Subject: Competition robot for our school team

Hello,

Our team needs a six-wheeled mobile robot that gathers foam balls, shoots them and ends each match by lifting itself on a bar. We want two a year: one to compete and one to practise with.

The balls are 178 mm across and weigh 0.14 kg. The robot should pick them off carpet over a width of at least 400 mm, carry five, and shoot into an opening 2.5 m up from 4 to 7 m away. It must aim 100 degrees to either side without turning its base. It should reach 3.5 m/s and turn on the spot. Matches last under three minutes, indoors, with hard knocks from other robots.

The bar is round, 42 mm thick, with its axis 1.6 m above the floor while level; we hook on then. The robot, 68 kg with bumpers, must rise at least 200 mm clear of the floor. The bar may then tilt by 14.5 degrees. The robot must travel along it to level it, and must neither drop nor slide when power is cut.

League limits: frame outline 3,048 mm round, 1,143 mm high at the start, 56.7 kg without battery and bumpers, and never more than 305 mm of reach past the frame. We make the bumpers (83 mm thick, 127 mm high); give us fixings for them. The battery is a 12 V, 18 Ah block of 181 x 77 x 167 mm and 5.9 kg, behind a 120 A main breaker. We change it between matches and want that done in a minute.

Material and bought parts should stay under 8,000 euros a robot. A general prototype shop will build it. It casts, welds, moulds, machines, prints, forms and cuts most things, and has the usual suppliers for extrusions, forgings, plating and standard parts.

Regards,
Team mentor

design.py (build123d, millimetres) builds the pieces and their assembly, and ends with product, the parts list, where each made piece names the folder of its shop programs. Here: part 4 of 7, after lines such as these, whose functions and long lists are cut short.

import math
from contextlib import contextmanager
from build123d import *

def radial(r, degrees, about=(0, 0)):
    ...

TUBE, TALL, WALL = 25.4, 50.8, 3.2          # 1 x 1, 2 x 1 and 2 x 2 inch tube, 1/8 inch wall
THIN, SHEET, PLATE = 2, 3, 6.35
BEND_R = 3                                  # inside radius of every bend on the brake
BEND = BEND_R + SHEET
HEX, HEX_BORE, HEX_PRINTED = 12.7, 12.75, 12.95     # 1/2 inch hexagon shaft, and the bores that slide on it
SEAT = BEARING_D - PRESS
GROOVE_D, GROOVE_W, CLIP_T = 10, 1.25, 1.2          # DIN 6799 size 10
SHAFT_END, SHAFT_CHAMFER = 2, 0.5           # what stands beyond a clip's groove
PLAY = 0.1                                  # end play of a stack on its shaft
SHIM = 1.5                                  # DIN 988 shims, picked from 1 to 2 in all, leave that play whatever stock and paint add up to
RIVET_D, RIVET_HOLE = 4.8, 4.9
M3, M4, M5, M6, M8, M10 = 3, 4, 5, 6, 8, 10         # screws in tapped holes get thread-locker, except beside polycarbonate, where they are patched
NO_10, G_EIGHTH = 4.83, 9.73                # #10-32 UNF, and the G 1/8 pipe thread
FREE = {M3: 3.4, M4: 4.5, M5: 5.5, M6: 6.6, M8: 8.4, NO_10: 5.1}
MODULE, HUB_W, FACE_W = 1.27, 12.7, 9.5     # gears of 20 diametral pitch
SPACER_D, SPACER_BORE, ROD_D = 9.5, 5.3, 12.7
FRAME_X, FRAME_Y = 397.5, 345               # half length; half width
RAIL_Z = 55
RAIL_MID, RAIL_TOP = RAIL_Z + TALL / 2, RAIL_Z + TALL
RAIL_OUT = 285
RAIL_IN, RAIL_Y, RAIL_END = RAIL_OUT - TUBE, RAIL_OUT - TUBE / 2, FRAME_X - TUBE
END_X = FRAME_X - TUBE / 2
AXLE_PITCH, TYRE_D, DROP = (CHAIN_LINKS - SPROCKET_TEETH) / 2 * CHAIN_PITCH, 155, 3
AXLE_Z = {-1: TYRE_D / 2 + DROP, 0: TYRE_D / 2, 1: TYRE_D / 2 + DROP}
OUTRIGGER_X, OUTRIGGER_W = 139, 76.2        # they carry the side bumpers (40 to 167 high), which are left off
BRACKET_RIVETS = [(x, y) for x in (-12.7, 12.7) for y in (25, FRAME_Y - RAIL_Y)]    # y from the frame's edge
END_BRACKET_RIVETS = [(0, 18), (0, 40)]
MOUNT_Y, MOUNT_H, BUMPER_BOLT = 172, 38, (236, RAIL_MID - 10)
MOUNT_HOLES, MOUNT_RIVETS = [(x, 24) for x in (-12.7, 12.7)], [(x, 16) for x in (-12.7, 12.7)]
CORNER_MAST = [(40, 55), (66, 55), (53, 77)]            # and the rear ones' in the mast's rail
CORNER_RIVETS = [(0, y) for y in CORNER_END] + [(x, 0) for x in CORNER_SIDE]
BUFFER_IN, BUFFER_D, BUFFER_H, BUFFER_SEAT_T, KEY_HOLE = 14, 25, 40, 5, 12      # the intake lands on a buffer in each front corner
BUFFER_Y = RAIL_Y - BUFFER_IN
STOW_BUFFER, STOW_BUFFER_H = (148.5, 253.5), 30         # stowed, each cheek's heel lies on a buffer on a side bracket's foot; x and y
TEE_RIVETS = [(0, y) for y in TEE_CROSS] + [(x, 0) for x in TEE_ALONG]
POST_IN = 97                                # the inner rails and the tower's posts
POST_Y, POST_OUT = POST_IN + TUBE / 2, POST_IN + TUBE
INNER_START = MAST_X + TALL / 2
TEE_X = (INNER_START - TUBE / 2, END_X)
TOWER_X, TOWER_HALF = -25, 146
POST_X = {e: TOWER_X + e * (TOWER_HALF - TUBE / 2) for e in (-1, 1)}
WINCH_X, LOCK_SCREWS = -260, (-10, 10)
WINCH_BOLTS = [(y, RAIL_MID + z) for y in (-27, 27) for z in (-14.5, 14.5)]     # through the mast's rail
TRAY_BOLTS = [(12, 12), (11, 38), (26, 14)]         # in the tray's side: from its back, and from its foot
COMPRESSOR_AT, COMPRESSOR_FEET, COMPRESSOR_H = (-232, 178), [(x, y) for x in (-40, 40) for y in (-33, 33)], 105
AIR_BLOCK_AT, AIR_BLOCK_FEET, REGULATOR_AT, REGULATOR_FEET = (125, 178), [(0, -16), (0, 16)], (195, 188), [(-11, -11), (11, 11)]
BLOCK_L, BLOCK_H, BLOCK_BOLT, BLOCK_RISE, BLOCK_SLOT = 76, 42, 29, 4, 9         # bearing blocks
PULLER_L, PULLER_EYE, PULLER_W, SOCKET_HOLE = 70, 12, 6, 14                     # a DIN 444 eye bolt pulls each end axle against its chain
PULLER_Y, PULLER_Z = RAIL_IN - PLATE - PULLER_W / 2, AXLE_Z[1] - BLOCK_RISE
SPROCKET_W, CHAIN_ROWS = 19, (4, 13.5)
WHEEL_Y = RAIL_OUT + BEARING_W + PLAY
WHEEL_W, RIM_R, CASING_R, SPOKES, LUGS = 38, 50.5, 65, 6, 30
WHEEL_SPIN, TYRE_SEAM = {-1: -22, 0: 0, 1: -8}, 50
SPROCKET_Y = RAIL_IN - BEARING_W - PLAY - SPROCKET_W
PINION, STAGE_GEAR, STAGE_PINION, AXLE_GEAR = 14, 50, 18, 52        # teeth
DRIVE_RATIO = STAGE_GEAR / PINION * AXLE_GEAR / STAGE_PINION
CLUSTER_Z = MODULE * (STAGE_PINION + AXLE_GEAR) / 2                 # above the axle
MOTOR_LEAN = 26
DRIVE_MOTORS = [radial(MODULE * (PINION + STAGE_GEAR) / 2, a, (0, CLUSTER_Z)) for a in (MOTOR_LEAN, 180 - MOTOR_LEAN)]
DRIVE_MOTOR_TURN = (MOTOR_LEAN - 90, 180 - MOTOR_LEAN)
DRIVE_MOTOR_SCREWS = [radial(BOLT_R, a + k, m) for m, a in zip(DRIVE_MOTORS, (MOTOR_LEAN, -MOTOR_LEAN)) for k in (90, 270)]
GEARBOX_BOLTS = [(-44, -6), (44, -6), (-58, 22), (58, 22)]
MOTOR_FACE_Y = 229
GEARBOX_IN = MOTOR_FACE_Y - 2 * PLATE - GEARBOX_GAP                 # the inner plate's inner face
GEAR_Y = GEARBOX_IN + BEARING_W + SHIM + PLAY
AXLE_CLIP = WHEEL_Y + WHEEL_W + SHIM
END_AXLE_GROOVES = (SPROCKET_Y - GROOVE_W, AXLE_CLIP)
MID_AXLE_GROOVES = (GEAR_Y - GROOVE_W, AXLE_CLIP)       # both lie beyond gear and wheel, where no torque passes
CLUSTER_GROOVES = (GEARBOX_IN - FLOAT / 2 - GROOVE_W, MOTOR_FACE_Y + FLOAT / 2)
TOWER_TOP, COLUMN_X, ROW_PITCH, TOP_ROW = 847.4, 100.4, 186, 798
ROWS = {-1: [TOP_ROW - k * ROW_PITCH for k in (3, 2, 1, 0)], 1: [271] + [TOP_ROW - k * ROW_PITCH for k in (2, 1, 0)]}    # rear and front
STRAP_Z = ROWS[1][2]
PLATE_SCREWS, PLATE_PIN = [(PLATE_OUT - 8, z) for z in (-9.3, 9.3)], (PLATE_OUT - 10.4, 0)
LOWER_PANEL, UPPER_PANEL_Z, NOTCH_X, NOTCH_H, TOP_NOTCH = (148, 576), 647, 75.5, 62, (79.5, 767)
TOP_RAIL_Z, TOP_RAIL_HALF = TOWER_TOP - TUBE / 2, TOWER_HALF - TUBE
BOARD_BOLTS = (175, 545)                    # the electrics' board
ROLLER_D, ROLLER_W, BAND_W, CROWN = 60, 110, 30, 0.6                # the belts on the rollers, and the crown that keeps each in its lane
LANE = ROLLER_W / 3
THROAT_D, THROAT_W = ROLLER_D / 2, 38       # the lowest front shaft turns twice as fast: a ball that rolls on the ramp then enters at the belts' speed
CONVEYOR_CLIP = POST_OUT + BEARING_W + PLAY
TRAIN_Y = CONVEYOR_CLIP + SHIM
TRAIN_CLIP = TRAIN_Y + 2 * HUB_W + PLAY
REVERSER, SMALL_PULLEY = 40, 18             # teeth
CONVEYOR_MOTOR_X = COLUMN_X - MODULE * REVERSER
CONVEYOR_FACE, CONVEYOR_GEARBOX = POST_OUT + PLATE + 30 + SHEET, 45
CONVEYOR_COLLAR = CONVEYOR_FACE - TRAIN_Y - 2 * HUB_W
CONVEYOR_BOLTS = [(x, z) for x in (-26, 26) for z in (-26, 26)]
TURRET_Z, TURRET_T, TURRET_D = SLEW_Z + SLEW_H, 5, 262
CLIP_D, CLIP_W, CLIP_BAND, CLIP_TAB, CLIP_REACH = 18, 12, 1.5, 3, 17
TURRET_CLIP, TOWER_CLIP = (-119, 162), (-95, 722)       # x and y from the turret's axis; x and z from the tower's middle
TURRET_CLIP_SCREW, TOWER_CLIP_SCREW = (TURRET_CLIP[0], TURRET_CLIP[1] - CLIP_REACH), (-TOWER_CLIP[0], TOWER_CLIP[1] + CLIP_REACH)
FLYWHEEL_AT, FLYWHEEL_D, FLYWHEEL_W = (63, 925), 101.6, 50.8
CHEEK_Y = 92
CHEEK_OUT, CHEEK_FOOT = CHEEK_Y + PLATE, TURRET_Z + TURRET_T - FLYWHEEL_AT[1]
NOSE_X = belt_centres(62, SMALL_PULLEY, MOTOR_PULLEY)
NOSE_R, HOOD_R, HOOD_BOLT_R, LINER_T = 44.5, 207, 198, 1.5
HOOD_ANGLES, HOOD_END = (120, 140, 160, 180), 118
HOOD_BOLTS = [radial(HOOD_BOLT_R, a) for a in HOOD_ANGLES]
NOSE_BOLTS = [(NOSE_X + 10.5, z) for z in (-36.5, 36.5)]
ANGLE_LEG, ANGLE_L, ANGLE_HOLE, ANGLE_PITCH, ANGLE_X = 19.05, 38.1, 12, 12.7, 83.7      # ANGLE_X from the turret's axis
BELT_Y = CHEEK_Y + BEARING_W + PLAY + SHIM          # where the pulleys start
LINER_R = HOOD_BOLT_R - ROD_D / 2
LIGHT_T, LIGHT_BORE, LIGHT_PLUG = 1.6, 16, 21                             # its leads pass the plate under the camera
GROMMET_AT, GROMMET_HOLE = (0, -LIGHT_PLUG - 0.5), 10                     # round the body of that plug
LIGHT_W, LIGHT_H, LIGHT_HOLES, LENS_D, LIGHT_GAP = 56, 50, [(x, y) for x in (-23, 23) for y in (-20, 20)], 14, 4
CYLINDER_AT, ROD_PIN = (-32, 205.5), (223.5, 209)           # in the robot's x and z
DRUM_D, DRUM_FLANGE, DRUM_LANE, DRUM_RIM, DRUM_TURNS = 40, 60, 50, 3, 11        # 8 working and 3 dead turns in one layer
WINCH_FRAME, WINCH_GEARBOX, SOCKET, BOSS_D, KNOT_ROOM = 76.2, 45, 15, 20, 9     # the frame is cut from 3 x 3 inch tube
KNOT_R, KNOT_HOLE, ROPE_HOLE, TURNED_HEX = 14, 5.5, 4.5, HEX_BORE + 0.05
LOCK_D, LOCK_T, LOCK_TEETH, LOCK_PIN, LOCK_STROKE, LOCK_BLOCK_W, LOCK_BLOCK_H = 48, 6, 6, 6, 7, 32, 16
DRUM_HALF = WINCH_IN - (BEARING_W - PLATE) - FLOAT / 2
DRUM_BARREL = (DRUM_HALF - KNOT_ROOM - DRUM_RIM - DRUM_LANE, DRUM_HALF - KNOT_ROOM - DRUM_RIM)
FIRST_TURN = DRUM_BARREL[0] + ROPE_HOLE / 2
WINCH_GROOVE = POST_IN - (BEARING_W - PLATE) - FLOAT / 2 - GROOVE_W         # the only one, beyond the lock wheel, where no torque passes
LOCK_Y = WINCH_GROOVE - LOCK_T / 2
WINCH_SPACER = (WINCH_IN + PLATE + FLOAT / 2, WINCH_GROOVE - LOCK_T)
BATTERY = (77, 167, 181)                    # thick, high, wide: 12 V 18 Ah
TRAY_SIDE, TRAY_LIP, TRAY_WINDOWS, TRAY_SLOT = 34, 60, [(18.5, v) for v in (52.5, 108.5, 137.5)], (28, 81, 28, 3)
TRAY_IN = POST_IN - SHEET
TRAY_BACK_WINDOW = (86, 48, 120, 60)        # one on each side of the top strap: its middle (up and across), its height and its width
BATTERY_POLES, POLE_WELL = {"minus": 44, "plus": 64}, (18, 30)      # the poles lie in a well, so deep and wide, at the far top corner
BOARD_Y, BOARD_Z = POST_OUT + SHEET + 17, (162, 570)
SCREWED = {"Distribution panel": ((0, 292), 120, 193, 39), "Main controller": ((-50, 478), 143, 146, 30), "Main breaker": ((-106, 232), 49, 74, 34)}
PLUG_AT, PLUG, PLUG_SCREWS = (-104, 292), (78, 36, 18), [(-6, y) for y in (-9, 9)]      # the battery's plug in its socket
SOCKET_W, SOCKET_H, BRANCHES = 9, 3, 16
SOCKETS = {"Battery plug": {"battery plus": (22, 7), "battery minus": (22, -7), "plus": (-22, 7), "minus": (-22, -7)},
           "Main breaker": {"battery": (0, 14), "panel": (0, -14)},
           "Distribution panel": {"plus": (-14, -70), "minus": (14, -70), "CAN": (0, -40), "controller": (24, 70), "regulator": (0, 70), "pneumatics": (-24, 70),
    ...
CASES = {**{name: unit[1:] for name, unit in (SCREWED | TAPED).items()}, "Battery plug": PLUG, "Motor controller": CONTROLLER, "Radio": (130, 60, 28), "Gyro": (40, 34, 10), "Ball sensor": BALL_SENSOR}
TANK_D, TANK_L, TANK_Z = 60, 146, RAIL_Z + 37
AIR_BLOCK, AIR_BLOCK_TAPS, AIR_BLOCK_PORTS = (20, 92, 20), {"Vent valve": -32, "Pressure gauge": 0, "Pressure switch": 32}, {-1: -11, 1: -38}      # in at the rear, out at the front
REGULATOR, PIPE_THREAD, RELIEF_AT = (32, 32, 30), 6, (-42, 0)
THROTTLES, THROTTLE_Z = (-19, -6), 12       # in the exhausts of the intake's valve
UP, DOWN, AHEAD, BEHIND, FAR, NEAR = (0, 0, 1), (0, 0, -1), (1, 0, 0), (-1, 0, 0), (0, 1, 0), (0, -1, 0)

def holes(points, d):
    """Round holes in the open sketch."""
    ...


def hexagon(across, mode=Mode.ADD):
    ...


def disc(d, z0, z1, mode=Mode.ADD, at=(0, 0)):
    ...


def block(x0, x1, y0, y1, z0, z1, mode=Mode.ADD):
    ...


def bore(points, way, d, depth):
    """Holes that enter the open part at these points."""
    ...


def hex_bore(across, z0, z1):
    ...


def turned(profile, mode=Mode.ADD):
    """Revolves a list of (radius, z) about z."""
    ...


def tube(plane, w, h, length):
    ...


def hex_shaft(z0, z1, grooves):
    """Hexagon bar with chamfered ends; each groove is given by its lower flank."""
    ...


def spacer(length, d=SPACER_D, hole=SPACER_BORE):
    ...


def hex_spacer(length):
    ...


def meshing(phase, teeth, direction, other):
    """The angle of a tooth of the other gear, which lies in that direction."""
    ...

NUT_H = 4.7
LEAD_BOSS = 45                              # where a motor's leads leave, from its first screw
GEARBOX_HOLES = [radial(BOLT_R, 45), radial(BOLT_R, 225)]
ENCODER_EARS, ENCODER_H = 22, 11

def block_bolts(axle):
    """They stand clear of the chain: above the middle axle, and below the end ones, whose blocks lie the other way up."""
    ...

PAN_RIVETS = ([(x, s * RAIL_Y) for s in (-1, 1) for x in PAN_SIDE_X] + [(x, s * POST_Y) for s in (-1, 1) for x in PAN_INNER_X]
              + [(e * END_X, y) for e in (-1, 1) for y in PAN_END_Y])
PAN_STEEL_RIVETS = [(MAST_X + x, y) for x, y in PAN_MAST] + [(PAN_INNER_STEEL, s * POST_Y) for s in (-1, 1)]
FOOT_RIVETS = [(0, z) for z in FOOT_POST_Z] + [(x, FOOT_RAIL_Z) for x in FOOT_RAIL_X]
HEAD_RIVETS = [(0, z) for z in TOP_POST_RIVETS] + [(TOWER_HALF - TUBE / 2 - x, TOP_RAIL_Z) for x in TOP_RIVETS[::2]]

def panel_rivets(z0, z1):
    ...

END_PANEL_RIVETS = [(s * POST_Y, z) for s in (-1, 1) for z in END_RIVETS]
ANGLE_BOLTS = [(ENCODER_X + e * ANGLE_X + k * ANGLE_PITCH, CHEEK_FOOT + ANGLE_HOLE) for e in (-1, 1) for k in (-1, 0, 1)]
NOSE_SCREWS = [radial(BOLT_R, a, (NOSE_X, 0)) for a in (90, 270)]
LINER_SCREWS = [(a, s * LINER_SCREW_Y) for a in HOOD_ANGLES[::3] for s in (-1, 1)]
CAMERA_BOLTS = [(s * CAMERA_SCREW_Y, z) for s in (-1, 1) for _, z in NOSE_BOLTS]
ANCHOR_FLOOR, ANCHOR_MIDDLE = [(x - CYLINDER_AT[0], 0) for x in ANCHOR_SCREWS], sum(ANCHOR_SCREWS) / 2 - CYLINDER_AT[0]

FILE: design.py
def make_winch_frame():
    """It stands on end against the mast's rail; its front wall is cut away for the drum."""
    with BuildPart() as part:
        tube(Plane((INNER_START + WINCH_FRAME / 2, 0, RAIL_Z)), WINCH_FRAME, WINCH_FRAME, TALL)
        block(INNER_START + WINCH_FRAME - WALL, INNER_START + WINCH_FRAME, -WINCH_FRAME / 2, WINCH_FRAME / 2, RAIL_Z, RAIL_TOP, Mode.SUBTRACT)
        bore([(WINCH_X, -WINCH_FRAME / 2, RAIL_MID)], (0, 1, 0), SEAT, WINCH_FRAME)
        bore([(INNER_START, *p) for p in WINCH_BOLTS], (1, 0, 0), FREE[M5], WALL)
    return part.part


def make_winch_shaft():
    return hex_shaft(PLAY - POST_OUT - SOCKET, POST_IN + PLATE + SHAFT_END, [WINCH_GROOVE])


def make_winch_spacer():
    return hex_spacer(WINCH_SPACER[1] - WINCH_SPACER[0])


def make_drum():
    """Its flanges stand one and a half ropes above the layer."""
    with BuildPart() as part:
        (z0, z1), r, rim = DRUM_BARREL, DRUM_D / 2, DRUM_FLANGE / 2
        turned([(0, z0 - DRUM_RIM), (rim, z0 - DRUM_RIM), (rim, z0), (r, z0), (r, z1), (rim, z1), (rim, z1 + DRUM_RIM), (0, z1 + DRUM_RIM)])
        disc(BOSS_D, -DRUM_HALF, DRUM_HALF)
        hex_bore(TURNED_HEX, -DRUM_HALF, DRUM_HALF)
        bore([(0, KNOT_R, -DRUM_HALF)], (0, 0, 1), KNOT_HOLE, 2 * DRUM_HALF)        # the rope's end goes in, and is knotted outside
        bore([(0, r, FIRST_TURN)], (0, -1, 0), ROPE_HOLE, r - KNOT_R)
    return part.part


def make_lock_wheel():
    """A ratchet: as the rope runs out, the pin slides down a long ramp and meets a square flank."""
    with BuildPart() as part:
        with BuildSketch():
            Circle(LOCK_D / 2)
            with PolarLocations(0, LOCK_TEETH):
                with Locations((LOCK_PIN / 2 + 0.4, LOCK_D / 2 - LOCK_STROKE)):
                    RectangleRounded(LOCK_D / 2, LOCK_D / 2, 1, align=(Align.MAX, Align.MIN), mode=Mode.SUBTRACT)
            hexagon(HEX + 0.2, Mode.SUBTRACT)
        extrude(amount=LOCK_T)
    return part.part


LOCK_NOSE, LOCK_BOLTS = M10, [(x, POST_Y - LOCK_Y) for x in LOCK_SCREWS]


def make_lock_block():
    with BuildPart() as part:
        with BuildSketch():
            with Locations((0, (POST_OUT - LOCK_Y - 11) / 2)):
                Rectangle(LOCK_BLOCK_W, POST_OUT - LOCK_Y + 11)
            holes([(0, 0)], LOCK_NOSE)
            holes(LOCK_BOLTS, M5)
        extrude(amount=LOCK_BLOCK_H)
    return part.part


def make_lock_cylinder():
    with BuildPart() as part:
        turned([(0, 1 - LOCK_BLOCK_H), (LOCK_NOSE / 2, 1 - LOCK_BLOCK_H), (LOCK_NOSE / 2, 0), (8.5, 0), (8.5, 60), (7.5, 61), (0, 61)])
        disc(LOCK_PIN + 0.06, -LOCK_BLOCK_H, 20, Mode.SUBTRACT)
        disc(12.1, 20, 26 + LOCK_STROKE, Mode.SUBTRACT)
    return part.part


def make_lock_pin():
    with BuildPart() as part:
        tip = RAIL_MID + LOCK_D / 2 + 1 - RAIL_TOP - LOCK_BLOCK_H
        turned([(0, tip), (LOCK_PIN / 2 - 0.3, tip), (LOCK_PIN / 2, tip + 0.3), (LOCK_PIN / 2, 20 + LOCK_STROKE), (6, 20 + LOCK_STROKE), (6, 26 + LOCK_STROKE), (0, 26 + LOCK_STROKE)])
    return part.part


# ================================================================ battery, electrics and air
def make_battery_tray():
    """x runs out from the battery's back, y up along it."""
    with BuildPart() as part:
        with BuildSketch(Plane.XZ.offset(-BEND_R - 2)):
            with Locations((TRAY_IN, 0)):
                RectangleRounded(2 * POST_IN, 2 * POST_IN, BEND)
                RectangleRounded(2 * TRAY_IN, 2 * TRAY_IN, BEND_R, mode=Mode.SUBTRACT)
            Rectangle(2 * TRAY_SIDE, 3 * POST_IN, mode=Mode.INTERSECT)
        extrude(amount=BATTERY[1] - BEND_R - 2, dir=(0, 1, 0))
        with BuildSketch():                 # the lip that the battery stands on
            with Locations((BEND_R, BEND_R)):
                Circle(BEND)
                Circle(BEND_R, mode=Mode.SUBTRACT)
                Rectangle(BEND, BEND, align=Align.MAX, mode=Mode.INTERSECT)
            with Locations((BEND_R, -SHEET)):
                Rectangle(TRAY_LIP - BEND_R, SHEET, align=Align.MIN)
            with Locations((-SHEET, BEND_R)):
                Rectangle(SHEET, 2, align=Align.MIN)
        extrude(amount=TRAY_IN - 10, both=True)
        with BuildSketch():
            with Locations(*TRAY_WINDOWS):
                Circle(9.5)
            with Locations(*TRAY_BOLTS, (15.5, 74)):
                Circle(RIVET_HOLE / 2)
            with Locations(TRAY_SLOT[:2]):
                SlotOverall(TRAY_SLOT[2] + TRAY_SLOT[3], TRAY_SLOT[3], rotation=90)
        extrude(amount=POST_IN, both=True, mode=Mode.SUBTRACT)
        with BuildSketch(Plane.YZ):
            with Locations(*[(TRAY_BACK_WINDOW[0], s * TRAY_BACK_WINDOW[1]) for s in (-1, 1)]):
                RectangleRounded(*TRAY_BACK_WINDOW[2:], 10)
        extrude(amount=-SHEET, mode=Mode.SUBTRACT)
    return part.part


def make_battery():
    with BuildPart() as part:
        with BuildSketch():
            RectangleRounded(*BATTERY[:2], BEND_R + 0.5, align=Align.MIN)
        extrude(amount=BATTERY[2] / 2, both=True)
        floor, side = BATTERY[1] - POLE_WELL[0], -BATTERY[2] / 2
        block(TRAY_SIDE, BATTERY[0], floor, BATTERY[1], side, side + POLE_WELL[1], Mode.SUBTRACT)
        for u in BATTERY_POLES.values():
            block(u - 6, u + 6, floor, BATTERY[1] - 2, side + 14, side + 17)
    return part.part


def make_battery_strap():
    with BuildPart() as part:
        u, side, t = TRAY_SLOT[0] + TRAY_SLOT[3] / 2, BATTERY[2] / 2, 1.5
        with BuildSketch(Plane.XZ.offset(-TRAY_SLOT[1])):
            half = [(u - t, POST_IN), (u, POST_IN), (u, side + t), (BATTERY[0] + t, side + t)]
            inside = [(BATTERY[0], side), (u - t, side)]
            Polygon(*reversed([*half, *[(x, -y) for x, y in reversed(half)], *[(x, -y) for x, y in reversed(inside)], *inside]), align=None)
        extrude(amount=12.5, both=True)
    return part.part


def make_battery_top_strap():
    """Round the tray's back and lip and over the battery's top, so that it stays in when the robot tips"""
    (thick, high, _), (_, waist, wide, _), t = BATTERY, TRAY_SLOT, 1.5
    with BuildPart() as part:
        with BuildSketch(mode=Mode.PRIVATE) as inside:
            Polygon((-SHEET, -SHEET), (TRAY_LIP, -SHEET), (thick, 0), (thick + t, waist - wide / 2), (thick + t, waist + wide / 2), (thick, high), (-SHEET, high), align=None)
            fillet(inside.vertices().sort_by_distance((-SHEET, -SHEET, 0))[0], BEND)
        extrude(offset(inside.sketch, t, mode=Mode.PRIVATE), 12.5, both=True)
        extrude(inside.sketch, 12.5, both=True, mode=Mode.SUBTRACT)
    return part.part


def ears(name):
    _, wide, high, _ = SCREWED[name]
    return [(e * (wide / 2 - 7), e * (high / 2 - 7)) for e in (-1, 1)]


BOARD_SCREWS = [(POST_X[e] - TOWER_X, z) for e in (-1, 1) for z in BOARD_BOLTS]
UNIT_SCREWS = [(a - x, z + b) for (x, z), points in [(unit[0], ears(name)) for name, unit in SCREWED.items()] + [(PLUG_AT, PLUG_SCREWS)] for a, b in points]

def make_electrics_board():
    """Seen from the far side: its x runs rearward."""
    with BuildPart() as part:
        with BuildSketch():
            with Locations((0, sum(BOARD_Z) / 2)):
                RectangleRounded(2 * TOWER_HALF - 2, BOARD_Z[1] - BOARD_Z[0], 8)
            holes(BOARD_SCREWS, FREE[M5])
            holes(UNIT_SCREWS, FREE[M4])
            for name in ("Distribution panel", "Main controller"):      # air reaches their backs
                (x, z), wide, high, _ = SCREWED[name]
                with Locations((-x, z)):
                    RectangleRounded(wide - 36, high - 44, 10, mode=Mode.SUBTRACT)
        extrude(amount=PLATE)
    return part.part


def make_board_standoff():
    return spacer(BOARD_Y - POST_OUT - NUT_H)


def socket_at(name, which):
    """The floor of a socket: on the case's raised middle, or on the ledge beside it."""
    (wide, _, deep), (x, y) = CASES[name], SOCKETS[name][which]
    return x, y, 0.6 * deep if name in SCREWED and abs(x) > 0.3 * wide else deep


def make_unit(name):
    """A bought case with a keyed shroud round each socket; the large ones have ears, and a ledge along each side"""
    wide, high, deep = CASES[name]
    with BuildPart() as part:
        if name in SCREWED:
            with BuildSketch():
                RectangleRounded(wide, high, 6)
                holes(ears(name), FREE[M4])
            extrude(amount=4)
            block(-wide / 2, wide / 2, 14 - high / 2, high / 2 - 14, 4, 0.6 * deep)
            raised = (0.6 * wide, high - 30)
        else:
            with BuildSketch():
                RectangleRounded(wide, high, 3)
            extrude(amount=0.8 * deep)
            raised = (0.74 * wide, 0.74 * high)
        with BuildSketch():
            RectangleRounded(*raised, 2)
        extrude(amount=deep)
        for which in SOCKETS.get(name, ()):
            x, y, z = socket_at(name, which)
            with BuildSketch(Plane((x, y, z))):
                Rectangle(SOCKET_W + 2, SOCKET_W + 2)
                Rectangle(SOCKET_W, SOCKET_W, mode=Mode.SUBTRACT)
                with Locations((0, SOCKET_W / 2)):
                    Rectangle(2, 3, mode=Mode.SUBTRACT)
            extrude(amount=SOCKET_H)
            if name == "Distribution panel" and which in range(BRANCHES) and abs(y) < 60:
                block(x / 2 - 9, x / 2 + 9, y - 3, y + 3, deep, deep + SOCKET_H)        # the branch's breaker
    return part.part


def make_battery_plug():
    case = make_unit("Battery plug")
    with BuildPart() as part:
        add(case)
        bore([(*p, 0) for p in PLUG_SCREWS], (0, 0, 1), FREE[M4], PLUG[2])
    return part.part


def make_signal_lamp():
    with BuildPart() as part:
        turned([(0, 0), (15, 0), (15, 14), (12, 14), (12, 36), (8, 42), (0, 43)])
    return part.part


def make_compressor():
    with BuildPart() as part:
        with BuildSketch():
            RectangleRounded(96, 80, 5)
            holes(COMPRESSOR_FEET, M4)
        extrude(amount=6)
        with BuildSketch(Plane.YZ.offset(-45)):
            with Locations((0, 30)):
                Circle(26)
        extrude(amount=125)
        block(-51, 3, -24, 24, 5, 62)
        for k in range(6):                  # cylinder and fins
            disc(50, 65 + 6 * k, 68 + 6 * k, at=(-24, 0))
        disc(38, 62, 98, at=(-24, 0))
        block(-51, 3, -22, 22, 98, COMPRESSOR_H)
        disc(G_EIGHTH, COMPRESSOR_H - PIPE_THREAD - 0.5, COMPRESSOR_H, Mode.SUBTRACT, RELIEF_AT)
    return part.part


def pipe_nipple(across, high):
    """The G 1/8 thread under z = 0, and the hexagon above it."""
    disc(G_EIGHTH, -PIPE_THREAD, 0)
    with BuildSketch() as flats:
        hexagon(across)
    extrude(flats.sketch, high)


def make_relief_valve():
    with BuildPart() as part:
        pipe_nipple(12, 6)
        turned([(0, 6), (5.5, 6), (5.5, 18), (2, 20), (2, 23), (0, 23)])
    return part.part


def make_pressure_gauge():
    with BuildPart() as part:
        pipe_nipple(12, 9)
        turned([(0, 9), (18, 9), (20, 11), (20, 30), (18.5, 30), (18.5, 28), (0, 28)])
        block(-3, 15, -0.6, 0.6, 28, 28.8)          # its hand
    return part.part


def make_vent_valve():
    with BuildPart() as part:
        pipe_nipple(14, 18)
        disc(5, 18, 22)
        block(-11, 11, -2, 2, 21, 31)
    return part.part


def make_pressure_switch():
    with BuildPart() as part:
        pipe_nipple(14, 6)
        turned([(0, 6), (11, 6), (11, 26), (7, 30), (0, 30)])
    return part.part


def air_body(size, feet, taps):
    with BuildSketch() as plan:
        RectangleRounded(*size[:2], 2)
    extrude(plan.sketch, size[2])
    bore([(*p, 0) for p in feet], (0, 0, 1), M4, 8)
    bore([(*p, size[2]) for p in taps], (0, 0, -1), G_EIGHTH, PIPE_THREAD + 1)


AIR_TAPS = [(0, y) for y in AIR_BLOCK_TAPS.values()]


def make_air_block():
    with BuildPart() as part:
        air_body(AIR_BLOCK, AIR_BLOCK_FEET, AIR_TAPS)
    return part.part


def make_air_regulator():
    """It lies on its side: the gauge looks up, the knob to the far side."""
    with BuildPart() as part:
        air_body(REGULATOR, REGULATOR_FEET, [(0, 0)])
        with BuildSketch(Plane((0, REGULATOR[1] / 2, REGULATOR[2] / 2), AHEAD, FAR)):
            Circle(12)
            with PolarLocations(12.5, 12):
                Circle(1.5, mode=Mode.SUBTRACT)
        extrude(amount=22)
    return part.part


EXHAUSTS = [(CASES["Valve manifold"][0] / 2, y, THROTTLE_Z) for y in THROTTLES]


def make_valve_manifold():
    case = make_unit("Valve manifold")
    with BuildPart() as part:
        add(case)
        bore(EXHAUSTS, (-1, 0, 0), M5, 6)
    return part.part


def make_throttle():
    with BuildPart() as part:
        disc(M5, -5, 0)
        with BuildSketch():
            hexagon(8)
        extrude(amount=5)
        turned([(0, 5), (3.5, 5), (3.5, 11), (1.5, 11), (1.5, 13), (3, 13), (3, 16), (0, 16)])
    return part.part


def make_air_tank():
    with BuildPart() as part:
        with BuildSketch(Plane.XZ):
            RectangleRounded(TANK_D, TANK_L - 16, 18)
            Rectangle(16, TANK_L)
            Rectangle(TANK_D, TANK_L, align=(Align.MIN, Align.CENTER), mode=Mode.INTERSECT)
        revolve(axis=Axis.Z)
    return part.part


def make_tank_clip():
    with BuildPart() as part:
        with BuildSketch(Plane.XZ):
            with Locations((0, TANK_Z - RAIL_Z)):
                Circle(TANK_D / 2 + 2.5)
            Rectangle(24, 12, align=(Align.CENTER, Align.MIN))
            with Locations((0, TANK_Z - RAIL_Z)):
                Circle(TANK_D / 2, mode=Mode.SUBTRACT)
            Rectangle(2 * TANK_D, TANK_Z - RAIL_Z + 10, align=(Align.CENTER, Align.MIN), mode=Mode.INTERSECT)
        extrude(amount=7, both=True)
        disc(M4, 0, 10, Mode.SUBTRACT)
    return part.part


# ================================================================ putting it together
places, bodies, joins, order = {}, {"frame": []}, [], []
joints, couples, drives, stops, loops, springs, cables = [], [], [], [], [], [], []
bench = [order]
SIDES = (-1, 1)
HAND = {-1: "right", 1: "left"}


def axis_of(place, local=UP):
    return tuple(round(v, 6) + 0.0 for v in (place * Pos(*local)).position - place.position)


def point_of(place, local=(0, 0, 0)):
    return tuple(round(v, 4) + 0.0 for v in (place * Pos(*local)).position)


def back(way):
    return tuple(-v + 0.0 for v in way)


def facing(point, way):
    """At a point, with its own z along the way."""
    return Plane(origin=point, z_dir=way).location


def sideways(x, y, z, s=-1):
    """At (x, s y, z), its own y upward and its own z pointing out to that side."""
    return Plane(origin=(x, s * y, z), x_dir=(-s, 0, 0), z_dir=(0, s, 0)).location


def upright(x, y, z, s, t):
    """A flat piece drawn in x and z, lying between y and y + t on that side."""
    return sideways(x, y if s < 0 else -(y + t), z)


FLIP = Rot(180, 0, 0)


def copy(piece, place, body="frame"):
    places.setdefault(piece, []).append(place)
    name = f"{piece}-{len(places[piece])}"
    bodies.setdefault(body, []).append(name)
    return name


def step(names, way, travel=40):
    if way in ("wound", "threaded", "poured"):
        bench[-1].append({"put": names, "in_place": way})
    elif isinstance(way, list):
        bench[-1].append({"put": names, "path": way})
    else:
        bench[-1].append({"put": names, "from": way, "travel": travel})


def fit_all(piece, where, way, body="frame", travel=40):
    names = [copy(piece, place, body) for place in where]
    step(names, way, travel)
    return names


def fit(piece, place, way, body="frame", travel=40, join=None):
    name = copy(piece, place, body)
    step([name], way, travel)
    if join:
        joins.append([name, *join])
    return name


def fit_unit(parts, way, travel=60):
    """The parts of one bought unit, each as (piece, place, body)."""
    names = [copy(*part) for part in parts]
    step(names, way, travel)
    return names


def fasten(piece, place, points, body="frame", z=0, travel=30):
    """Screws, rivets or nuts at these points of a face, all coming along its z."""
    names = [copy(piece, place * Pos(*p, z), body) for p in points]
    step(names, axis_of(place), travel)
    return names


def mirrored(points):
    """The same points, seen from the other face (after FLIP)."""
    return [(x, -y) for x, y in points]


@contextmanager
def aside(name, way, travel=100):
    """What is fitted inside is built on the bench, and then goes in as one."""
    bench.append([])
    yield
    steps = bench.pop()
    bench[-1].append({"group": name, "steps": steps})
    step(["@" + name], way, travel)


def press_bearing(place, plate, body, turning, spin=0):
    outer, inner = fit_unit([("Bearing outer ring", place, body), ("Bearing inner ring", place * Rot(0, 0, spin), turning)], axis_of(place), 20)
    joins.append([outer, plate, "press"])


def clip(place, body, spin=0):
    """An E-clip in the groove that starts at this place; it comes from the side."""
    at = place * Pos(0, 0, (GROOVE_W - CLIP_T) / 2) * Rot(0, 0, spin)
    return fit("E-clip", at, axis_of(at, BEHIND), body, 16)


def shim(place, body, travel=35):
    return fit("Shim", place, axis_of(place), body, travel)


def fit_gearmotor(name, place, length, body, turning, way=None, spin=0, travel=60, leads=90, brake=0):
    """Gearbox, output shaft, motor, and a brake of that length between them; the place is the gearbox's face, and leads the angle at which these leave."""
    parts = [(f"{name} gearbox", place, body), (f"{name} output", place * Rot(0, 0, spin), turning), (f"{name} motor", place * Pos(0, 0, -length - brake) * Rot(0, 0, leads - LEAD_BOSS), body)]
    if brake:
        parts.append((f"{name} brake", place * Pos(0, 0, -length), body))
    return fit_unit(parts, way or axis_of(place, DOWN), travel)


def hinge(name, on, place, **more):
    joints.append({"name": name, "type": "hinge", "on": on, "moves": name, "at": point_of(place), "axis": more.pop("axis", axis_of(place)), **more})


UNDER_PAN = Pos(0, 0, RAIL_Z - THIN) * FLIP


def build_frame():
    pan = fit("Belly pan", Pos(0, 0, RAIL_Z - THIN), UP)
    build_mast_foot()
    for e in (-1, 1):
        fit("End rail", Pos(e * END_X, 0, RAIL_MID) * Rot(0, 0, 90 * e), UP)
    build_winch()
    for s in SIDES:
        foot = Pos(CYLINDER_AT[0], s * RAIL_Y, RAIL_TOP)
        with aside(f"{HAND[s]} side rail", UP, 60):
            fit("Side rail", Pos(0, s * RAIL_Y, RAIL_MID), UP)
            fit("Nut strip", foot * Pos(0, 0, -WALL - PLATE), BEHIND, travel=RAIL_END)
            fit("Anchor foot", foot, UP)
            fasten("Cap screw M5x16", foot, ANCHOR_FLOOR, z=WALL, travel=45)
    fasten("Skin rivet", UNDER_PAN, mirrored(PAN_RIVETS))
    fasten("Steel skin rivet", UNDER_PAN, mirrored(PAN_STEEL_RIVETS))
    build_lock()
    top = Pos(0, 0, RAIL_TOP + SHEET)
    for s in SIDES:
        for e in (-1, 1):
            # a flat gusset serves left and right: one of them lies on its back
            corner = ("Corner gusset", CORNER_RIVETS) if e > 0 else ("Mast gusset", CORNER_RIVETS + CORNER_MAST)
            for piece, rivets, x, y, way in ((*corner, e * END_X, s * RAIL_Y, -s), ("Tee gusset", TEE_RIVETS, TEE_X[e > 0], s * POST_Y, s)):
                lying = -e * way
                fit(piece, Plane((x, y, RAIL_TOP + SHEET * (lying < 0)), (-e, 0, 0), (0, 0, lying)).location, UP)
                # the rear ones hold the mast's rail against 200 N m when the robot hangs
                fasten("Rivet short" if e > 0 else "Steel rivet short", top, [(x - e * u, y + way * v) for u, v in rivets])
            edge = Rot(0, 0, 90 + 90 * s)
            at = Pos(e * END_X, s * FRAME_Y, RAIL_TOP) * edge
            fit("End bracket", at, UP)
            fasten("Rivet short", at, END_BRACKET_RIVETS, z=SHEET)
            at = Pos(e * FRAME_X, s * MOUNT_Y, RAIL_TOP) * Rot(0, 0, 90 * e)
            fit("Bumper mount", at, UP)
            fasten("Rivet short", at, MOUNT_RIVETS, z=SHEET)
            at = Pos(e * OUTRIGGER_X, s * FRAME_Y, RAIL_TOP) * edge
            with aside(f"{HAND[s]} outrigger {'front' if e > 0 else 'rear'}", UP):
                fit("Outrigger", at * Pos(0, 0, -TUBE / 2), UP)
                fit("Side bracket", at, UP)
                fasten("Rivet short", at, BRACKET_RIVETS[::2], z=SHEET)
            fasten("Rivet short", at, BRACKET_RIVETS[1::2], z=SHEET)
        at = top * Pos(END_X, s * BUFFER_Y)
        fit("Buffer seat", at, UP)
        fit("Buffer", at * Pos(0, 0, BUFFER_SEAT_T), UP)
        fit("Button screw M6x16", at * Pos(0, 0, -SHEET - WALL) * FLIP, DOWN, travel=75)
        at = top * Pos(STOW_BUFFER[0], s * STOW_BUFFER[1])
        fit("Stow buffer", at, UP)
        fit("Button screw M6x8", at * Pos(0, 0, -SHEET) * FLIP, DOWN, travel=70)
    return pan


def fit_motor(place, body, shaft_body, spin=0, way=None):
    return fit_unit([("Motor", place, body), ("Motor shaft", place * Rot(0, 0, spin), shaft_body)], way or axis_of(place, DOWN), 50)


def fit_encoder(place, body, turning, spin=0):
    names = fit_unit([("Encoder", place, body), ("Encoder hub", place * Rot(0, 0, spin), turning)], axis_of(place), 20)
    fasten("Button screw M4x8", place, [(0, -ENCODER_EARS), (0, ENCODER_EARS)], body, THIN)
    return names[0]


def build_drive(s):
    """One side; the other is the same, turned half round."""
    hand, out, inward = HAND[s], (0, s, 0), (0, -s, 0)
    axles = {k: sideways(-s * k * AXLE_PITCH, 0, z, s) for k, z in AXLE_Z.items()}
    names = {k: f"{hand} " + {0: "drive", 1: "front axle", -1: "rear axle"}[-s * k] for k in axles}
    turning = {k: axles[k] * Rot(0, 0, WHEEL_SPIN[k]) for k in axles}
    cluster, stage = axles[0] * Pos(0, CLUSTER_Z), f"{hand} cluster"
    sprockets = {}
    for k, at in axles.items():
        bolts, inside, way_up = block_bolts(k), at * Pos(0, 0, RAIL_IN) * FLIP, 180 if k else 0
        if k:
            ends = (-s * k, 0, 0)
            fit("Chain puller", at * Pos(k * BLOCK_BOLT, -BLOCK_RISE, PULLER_Y) * Rot(90, 0, 0) * Rot(0, -90 * k, 0), [(75 * s * k, 0, 0), (0, 0, 100)])
            fit("Lock nut M5", facing((-s * k * (RAIL_END + WALL), s * PULLER_Y, PULLER_Z), ends), ends)
        for place, spin, turn, way in ((at * Pos(0, 0, RAIL_OUT), WHEEL_SPIN[k], way_up, out), (inside, -WHEEL_SPIN[k], way_up + 180, UP)):
            press_bearing(place, fit("Bearing block", place * Rot(0, 0, turn), way, travel=60), "frame", names[k], spin)
        if k:
            plain, pulled = bolts[::k]
            for piece, point, under in (("Cap screw M5x45", plain, PLATE), ("Cap screw M5x55", pulled, PLATE + PULLER_W)):
                fasten(piece, at, [point], z=RAIL_OUT + PLATE, travel=80)
                fit("Lock nut M5", inside * Pos(*mirrored([point])[0], under), [(0, -12 * s, 0), (25 * s * k, 0, 0), (0, 0, 100)])
        else:
            fasten("Cap screw M5x70", at, bolts, z=RAIL_OUT + PLATE, travel=80)
            fasten("Gearbox standoff", inside, mirrored(bolts), z=PLATE, travel=35)
        sprockets[k] = fit("Sprocket", turning[k] * Pos(0, 0, SPROCKET_Y), UP, names[k], 60)
        fit("End axle" if k else "Middle axle", turning[k], out, names[k], 170)
        if k:
            clip(at * Pos(0, 0, END_AXLE_GROOVES[0]), names[k], -90)
        else:
            fit("Axle spacer", at * Pos(0, 0, GEAR_Y + HUB_W), inward, names[k], 65)
        hinge(names[k], "frame", at * Pos(0, 0, RAIL_Y), axis=FAR)
    for k, row in zip((1, -1), CHAIN_ROWS):
        chain = fit("Chain", axles[0] * Pos(0, 0, SPROCKET_Y + row) * Rot(0, 0, math.degrees(math.atan2(DROP, k * AXLE_PITCH))), "wound")
        couples.append({"follows": names[k], "drive": names[0], "between": [sprockets[k], sprockets[0]], "belt": chain})

    face, motors, pinions = axles[0] * Pos(0, 0, MOTOR_FACE_Y), [], []
    with aside(f"{hand} motor plate", [(0, -60 * s, 0), (0, 0, 150)]):
        plate = fit("Motor plate", face * Pos(0, 0, -PLATE), inward)
        press_bearing(cluster * Pos(0, 0, MOTOR_FACE_Y) * FLIP, plate, "frame", stage)
        for n, (centre, turn, direction) in enumerate(zip(DRIVE_MOTORS, DRIVE_MOTOR_TURN, (MOTOR_LEAN, 180 - MOTOR_LEAN))):
            rotor, phase = f"{hand} rotor {n + 1}", meshing(0, STAGE_GEAR, direction, PINION)
            at = face * Pos(*centre) * FLIP * Rot(0, 0, -turn - 90)
            motors.append(fit_motor(at, "frame", rotor, turn + 90 - phase))
            pinions.append(fit("Motor pinion", axles[0] * Pos(*centre, GEAR_Y + HUB_W) * Rot(0, 0, phase), inward, rotor, join=(motors[-1][1], "glue")))
            hinge(rotor, "frame", at, axis=FAR)
        fasten("Motor screw", face * FLIP, mirrored(DRIVE_MOTOR_SCREWS), z=PLATE)
    fit("Cluster shaft", cluster, inward, stage, 50)
    clip(cluster * Pos(0, 0, CLUSTER_GROOVES[1]), stage, -90)
    shim(cluster * Pos(0, 0, GEAR_Y + 2 * HUB_W + SHIM) * FLIP, stage, 45)
    big = fit("Gear 50T", cluster * Pos(0, 0, GEAR_Y + HUB_W), inward, stage)
    small = fit("Gear 18T", cluster * Pos(0, 0, GEAR_Y), inward, stage)
    final = fit("Gear 52T", axles[0] * Pos(0, 0, GEAR_Y), inward, names[0], 34)
    clip(axles[0] * Pos(0, 0, MID_AXLE_GROOVES[0]), names[0])
    shim(cluster * Pos(0, 0, GEAR_Y) * FLIP, stage)
    inner = axles[0] * Pos(0, 0, GEARBOX_IN)
    fasten("Gearbox spacer", face * FLIP, mirrored(GEARBOX_BOLTS), z=PLATE)
    with aside(f"{hand} gearbox plate", inward, 25):
        plate = fit("Gearbox plate", inner, inward)
        press_bearing(inner, plate, "frame", names[0])
        press_bearing(cluster * Pos(0, 0, GEARBOX_IN), plate, "frame", stage)
    fasten("Cap screw M5x45", inner * FLIP, mirrored(GEARBOX_BOLTS), travel=48)
    clip(cluster * Pos(0, 0, CLUSTER_GROOVES[0]), stage, -90)
    fit_encoder(inner * FLIP * Rot(0, 0, -90), "frame", names[0], 90)
    hinge(stage, "frame", cluster * Pos(0, 0, GEAR_Y), axis=FAR)
    couples.append({"follows": stage, "drive": names[0], "ratio": -AXLE_GEAR / STAGE_PINION, "between": [small, final]})
    for n, pinion in enumerate(pinions):
        couples.append({"follows": f"{hand} rotor {n + 1}", "drive": stage, "ratio": -STAGE_GEAR / PINION, "between": [pinion, big]})
    # two motors of 2.6 N m stall and 0.9 N m at 40 A, through 10.3 : 1; the first is named for both
    drives.append({"joint": names[0], "by": motors[0], "rated": 15, "peak": 50, "speed": round(5676 * 6 / DRIVE_RATIO)})

    wheels = []
    for k in axles:
        parts = fit_unit([(piece, turning[k] * Pos(0, 0, WHEEL_Y), names[k]) for piece in ("Wheel hub", "Tyre casing", "Tyre tread")], out)
        shim(axles[k] * Pos(0, 0, WHEEL_Y + WHEEL_W), names[k])
        clip(axles[k] * Pos(0, 0, AXLE_CLIP), names[k], -90)
        wheels.append([names[k], parts[2]])
    return wheels


def on_side(x, y, s, points):
    """A face on that side, and points given in the robot's x and z from there."""
    return sideways(x, y, 0, s), [(-s * u, z) for u, z in points]


def handed(x, y, z, s, t, e):
    """A flat piece between y and y + t on that side, with its own x along e."""
    return sideways(x, y, z, s) if e == -s else sideways(x, -y - t, z, -s)


def rivet_side(piece, x, y, s, points):
    fasten(piece, *on_side(x, y, s, points))


def build_tower():
    for s in SIDES:
        out = (0, s, 0)
        with aside(f"{HAND[s]} tower side", UP):
            fit("Top rail", Pos(TOWER_X, s * POST_Y, TOP_RAIL_Z), UP)
            for e in (-1, 1):
                fit("Front post" if e > 0 else "Rear post", Pos(POST_X[e], s * POST_Y, 0), (e, 0, 0))
                if s > 0:           # fixed studs for the electrics' board; their heads lie inside, clear of the battery
                    fasten("Button screw M5x60", *on_side(POST_X[e], -POST_IN, -s, [(0, z) for z in BOARD_BOLTS]), travel=65)
                    fasten("Nut M5", *on_side(POST_X[e], POST_OUT, s, [(0, z) for z in BOARD_BOLTS]), travel=40)
                fit("Head gusset", handed(POST_X[e], POST_IN - SHEET, 0, s, SHEET, -e), back(out))
                rivet_side("Rivet short", POST_X[e], SHEET - POST_IN, -s, [(-e * x, z) for x, z in HEAD_RIVETS])
        for e in (-1, 1):
            fit("Foot gusset", handed(POST_X[e], POST_OUT, 0, s, SHEET, -e), [(0, 8 * s, 10), (-20 * e, 0, 0), (0, 0, TOWER_TOP)])
            rivet_side("Rivet short", POST_X[e], POST_OUT + SHEET, s, [(-e * x, z) for x, z in FOOT_RIVETS])
    panels = fit_panels(1)
    face = sideways(TOWER_X, POST_OUT + SHEET, 0, 1)
    fit("Cable clip", face * Pos(-TOWER_CLIP[0], TOWER_CLIP[1]) * Rot(0, 0, 180), FAR)
    fasten("Button screw M4x12", face, [TOWER_CLIP_SCREW], z=CLIP_TAB)
    fasten("Lock nut M4", face * FLIP, mirrored([TOWER_CLIP_SCREW]), z=SHEET)
    return panels


def fit_panels(s):
    panels = {}
    for piece, z0, z1 in (("lower panel", *LOWER_PANEL), ("upper panel", UPPER_PANEL_Z, TOWER_TOP)):
        panels[piece] = fit("Far " + piece if s > 0 else piece.capitalize(), upright(TOWER_X, POST_OUT, 0, s, SHEET), (0, s, 0))
        rivet_side("Rivet short", TOWER_X, POST_OUT + SHEET, s, panel_rivets(z0, z1))
    return panels


def build_conveyor():
    shafts = {(e, k): sideways(TOWER_X + e * COLUMN_X, 0, z, 1) for e in (-1, 1) for k, z in enumerate(ROWS[e])}
    names = {(e, k): "conveyor" if (e, k) == (-1, 2) else f"{'front' if e > 0 else 'rear'} roller {k + 1}" for e, k in shafts}
    rollers = {}

    def fit_plates(s):
        out = (0, s, 0)
        for row in [[(-1, 2), (1, 2)]] + [[shaft] for shaft in shafts if shaft[1] != 2]:
            spots = [(TOWER_X + e * COLUMN_X, ROWS[e][k], e, names[e, k]) for e, k in row]
            x, z, e, body = spots[0]
            with aside(f"{HAND[s]} bearing of the {body}", out, 50):
                if len(row) > 1:
                    plate = fit("Motor strap" if s > 0 else "Bearing strap", upright(TOWER_X, POST_OUT, z, s, PLATE), out)
                else:
                    plate = fit("Bearing plate", handed(x, POST_OUT, z, s, PLATE, e), out)
                for x, z, e, body in spots:
                    press_bearing(sideways(x, POST_OUT, z, s), plate, "frame", body)
            for x, z, e, body in spots:
                fit("Clamp strip", handed(x, POST_OUT + PLATE, z, s, THIN, e), out)
                fasten("Button screw M3x12", *on_side(x, POST_OUT + PLATE + THIN, s, [(e * u, z + v) for u, v in PLATE_SCREWS]))

    # each shaft is stacked on the bench and goes through the open near side into its far bearing
    fit_plates(1)
    for (e, k), at in shafts.items():
        x, z, body = TOWER_X + e * COLUMN_X, ROWS[e][k], names[e, k]
        with aside(body, [(0, -40 if k == 2 else -20, 0), (-30 * e, 0, -25 if k == 3 else 0), (0, -300, 0)]):
            fit("Driven shaft" if k == 2 else "Conveyor shaft", at, NEAR, body)
            rollers[e, k] = fit("Throat pulley" if (e, k) == (1, 0) else "Conveyor roller", at, NEAR, body, 200)
            for s in SIDES:
                if (e, k) == (1, 0):
                    fit("Throat wheel", sideways(x, THROAT_W / 2, z, s), (0, s, 0), body, 130)
                fit("Roller spacer", sideways(x, ROLLER_W / 2, z, s), (0, s, 0), body, 120)
        hinge(body, "frame", at)
    fit_plates(-1)
    for (e, k), at in shafts.items():
        clip(sideways(TOWER_X + e * COLUMN_X, CONVEYOR_CLIP, ROWS[e][k]), names[e, k], -90)
        shim(at * Pos(0, 0, CONVEYOR_CLIP), names[e, k])
        if k != 2:
            clip(at * Pos(0, 0, TRAIN_Y), names[e, k], -90)
    for e in (-1, 1):
        for k, driver, lanes in ((3, 2, [0]), (1, 2, [-LANE, LANE]), (0, 1, [0])):
            piece = "Short conveyor belt" if (e, k) == (1, 0) else "Conveyor belt"
            bands = [fit(piece, shafts[e, min(k, driver)] * Pos(0, 0, y) * Rot(0, 0, 90), "wound") for y in lanes]
            couples.extend({"follows": names[e, k], "drive": names[e, driver], "between": [rollers[e, k], rollers[e, driver]], "belt": band} for band in bands)

    # the gearmotor turns the rear column by a belt, and the front one the other way by a pair of gears
    axis, body = sideways(TOWER_X + CONVEYOR_MOTOR_X, 0, STRAP_Z, 1), "conveyor output"
    face, turn = axis * Pos(0, 0, CONVEYOR_FACE) * FLIP, 180 / REVERSER
    wheel = fit("Gear 40T", shafts[1, 2] * Pos(0, 0, TRAIN_Y), FAR, names[1, 2])
    fit("Short spacer", shafts[1, 2] * Pos(0, 0, TRAIN_Y + HUB_W), FAR, names[1, 2])
    fit("Short spacer", shafts[-1, 2] * Pos(0, 0, TRAIN_Y), FAR, "conveyor")
    driven = fit("Pulley 18T", shafts[-1, 2] * Pos(0, 0, TRAIN_Y + HUB_W), FAR, "conveyor")
    for e in (-1, 1):
        clip(shafts[e, 2] * Pos(0, 0, TRAIN_CLIP), names[e, 2], -90)
    fasten("Motor spacer", axis, CONVEYOR_BOLTS, z=POST_OUT + PLATE)
    with aside("conveyor drive", FAR):
        fit("Conveyor motor plate", face, NEAR)
        unit = fit_gearmotor("Conveyor", face, CONVEYOR_GEARBOX, "frame", body, spin=turn)
        fasten("Button screw M5x12", face, GEARBOX_HOLES, z=SHEET)
        driver = fit("Pulley 18T", face * Pos(0, 0, CONVEYOR_COLLAR) * Rot(0, 0, turn), NEAR, body)
        pinion = fit("Gear 40T", face * Pos(0, 0, CONVEYOR_COLLAR + HUB_W) * Rot(0, 0, turn), NEAR, body)
        clip(face * Pos(0, 0, CONVEYOR_COLLAR + 2 * HUB_W + PLAY), body)
    fasten("Cap screw M5x40", axis, CONVEYOR_BOLTS, z=CONVEYOR_FACE, travel=45)
    band = fit("Conveyor drive belt", axis * Pos(0, 0, TRAIN_Y + 1.5 * HUB_W), "wound")
    hinge(body, "frame", axis * Pos(0, 0, CONVEYOR_FACE))
    couples.append({"follows": body, "drive": "conveyor", "between": [driver, driven], "belt": band})
    couples.append({"follows": names[1, 2], "drive": body, "ratio": -1, "between": [wheel, pinion]})
    drives.append({"joint": "conveyor", "by": unit[:2], "rated": 6, "peak": 20, "speed": round(5676 * 6 / 9)})

    fit_panels(-1)
    for e in (-1, 1):
        at = Plane((TOWER_X + e * TOWER_HALF, 0, 0), (0, e, 0), (e, 0, 0)).location
        fit("Front panel" if e > 0 else "Rear panel", at, (e, 0, 0), travel=20)
        fasten("Skin rivet", at, END_PANEL_RIVETS, z=THIN)


def build_shooter():
    """Everything here turns with the turret."""
    axis = sideways(FLYWHEEL_AT[0], 0, FLYWHEEL_AT[1])      # its z points to the near side
    cheeks, motors, pulleys = {}, {}, {}

    def build_cheek(s):
        out, rotor = (0, s, 0), f"{HAND[s]} flywheel rotor"
        at = sideways(FLYWHEEL_AT[0] + NOSE_X, CHEEK_Y, FLYWHEEL_AT[1], s) * Rot(0, 0, 180 if s < 0 else 270)
        with aside(f"{HAND[s]} shooter cheek", out):
            cheeks[s] = fit("Shooter cheek", upright(FLYWHEEL_AT[0], CHEEK_Y, FLYWHEEL_AT[1], s, PLATE), out, "turret")
            press_bearing(sideways(FLYWHEEL_AT[0], CHEEK_Y, FLYWHEEL_AT[1], s), cheeks[s], "turret", "flywheel")
            motors[s] = fit_motor(at, "turret", rotor)
            fasten("Motor screw", *outside(NOSE_SCREWS, s), "turret")
            pulleys[s] = fit("Motor pulley", at * Pos(0, 0, BELT_Y - CHEEK_Y), out, rotor, join=(motors[s][1], "glue"))
            fit_all("Angle bracket", [Pos(TOWER_X + e * ANGLE_X, s * CHEEK_OUT, TURRET_Z + TURRET_T) * Rot(0, 0, 90 - 90 * s) for e in (-1, 1)], out, "turret")
            fasten("Button screw M5x10", *outside(ANGLE_BOLTS, s), "turret", WALL)
        hinge(rotor, "turret", at, axis=FAR)

    def outside(points, s):
        return on_side(FLYWHEEL_AT[0], CHEEK_OUT, s, [(x, z + FLYWHEEL_AT[1]) for x, z in points])

    build_cheek(-1)
    for a, p in [*zip(HOOD_ANGLES, HOOD_BOLTS), *[(0, p) for p in NOSE_BOLTS]]:
        fit("Hood standoff", axis * Pos(*p, -CHEEK_Y) * Rot(0, 0, a), FAR, "turret")
    fasten("Button screw M5x16", *outside(HOOD_BOLTS + NOSE_BOLTS, -1), "turret")
    fit("Hood liner", axis, FAR, "turret", 200)
    for a, z in LINER_SCREWS:
        at = axis * facing((*radial(LINER_R - LINER_T, a), z), (*radial(-1, a), 0))
        fit("Button screw M4x12", at, axis_of(at), "turret", 20)
    with aside("flywheel", FAR):
        fit("Flywheel shaft", axis, NEAR, "flywheel")
        for s in SIDES:
            at = sideways(FLYWHEEL_AT[0], 0, FLYWHEEL_AT[1], s)
            fit_unit([(piece, at, "flywheel") for piece in ("Flywheel", "Flywheel core")], (0, s, 0), 130)
            fit("Flywheel spacer", at * Pos(0, 0, FLYWHEEL_W), (0, s, 0), "flywheel", 80)
    build_cheek(1)
    fasten("Button screw M5x16", *outside(HOOD_BOLTS + NOSE_BOLTS, 1), "turret")
    hinge("flywheel", "turret", axis, axis=FAR)

    # the camera looks through the plate and the light
    front = Plane((FLYWHEEL_AT[0] + NOSE_BOLTS[0][0] + ROD_D / 2, 0, FLYWHEEL_AT[1]), FAR, AHEAD).location
    with aside("camera", AHEAD):
        plate = fit("Camera plate", front, AHEAD, "turret")
        fit("Grommet", front * Pos(*GROMMET_AT), AHEAD, "turret", join=(plate, "snap"))
        fit("Camera", front, BEHIND, "turret", join=(plate, "glue"))
        fasten("Board spacer", front, LIGHT_HOLES, "turret", SHEET)
        fit("Light board", front * Pos(0, 0, SHEET + LIGHT_GAP), AHEAD, "turret")
        fasten("Cap screw M3x10", front, LIGHT_HOLES, "turret", SHEET + LIGHT_GAP + LIGHT_T)
    fasten("Button screw M4x12", front, CAMERA_BOLTS, "turret", SHEET)
    return cheeks, motors, pulleys
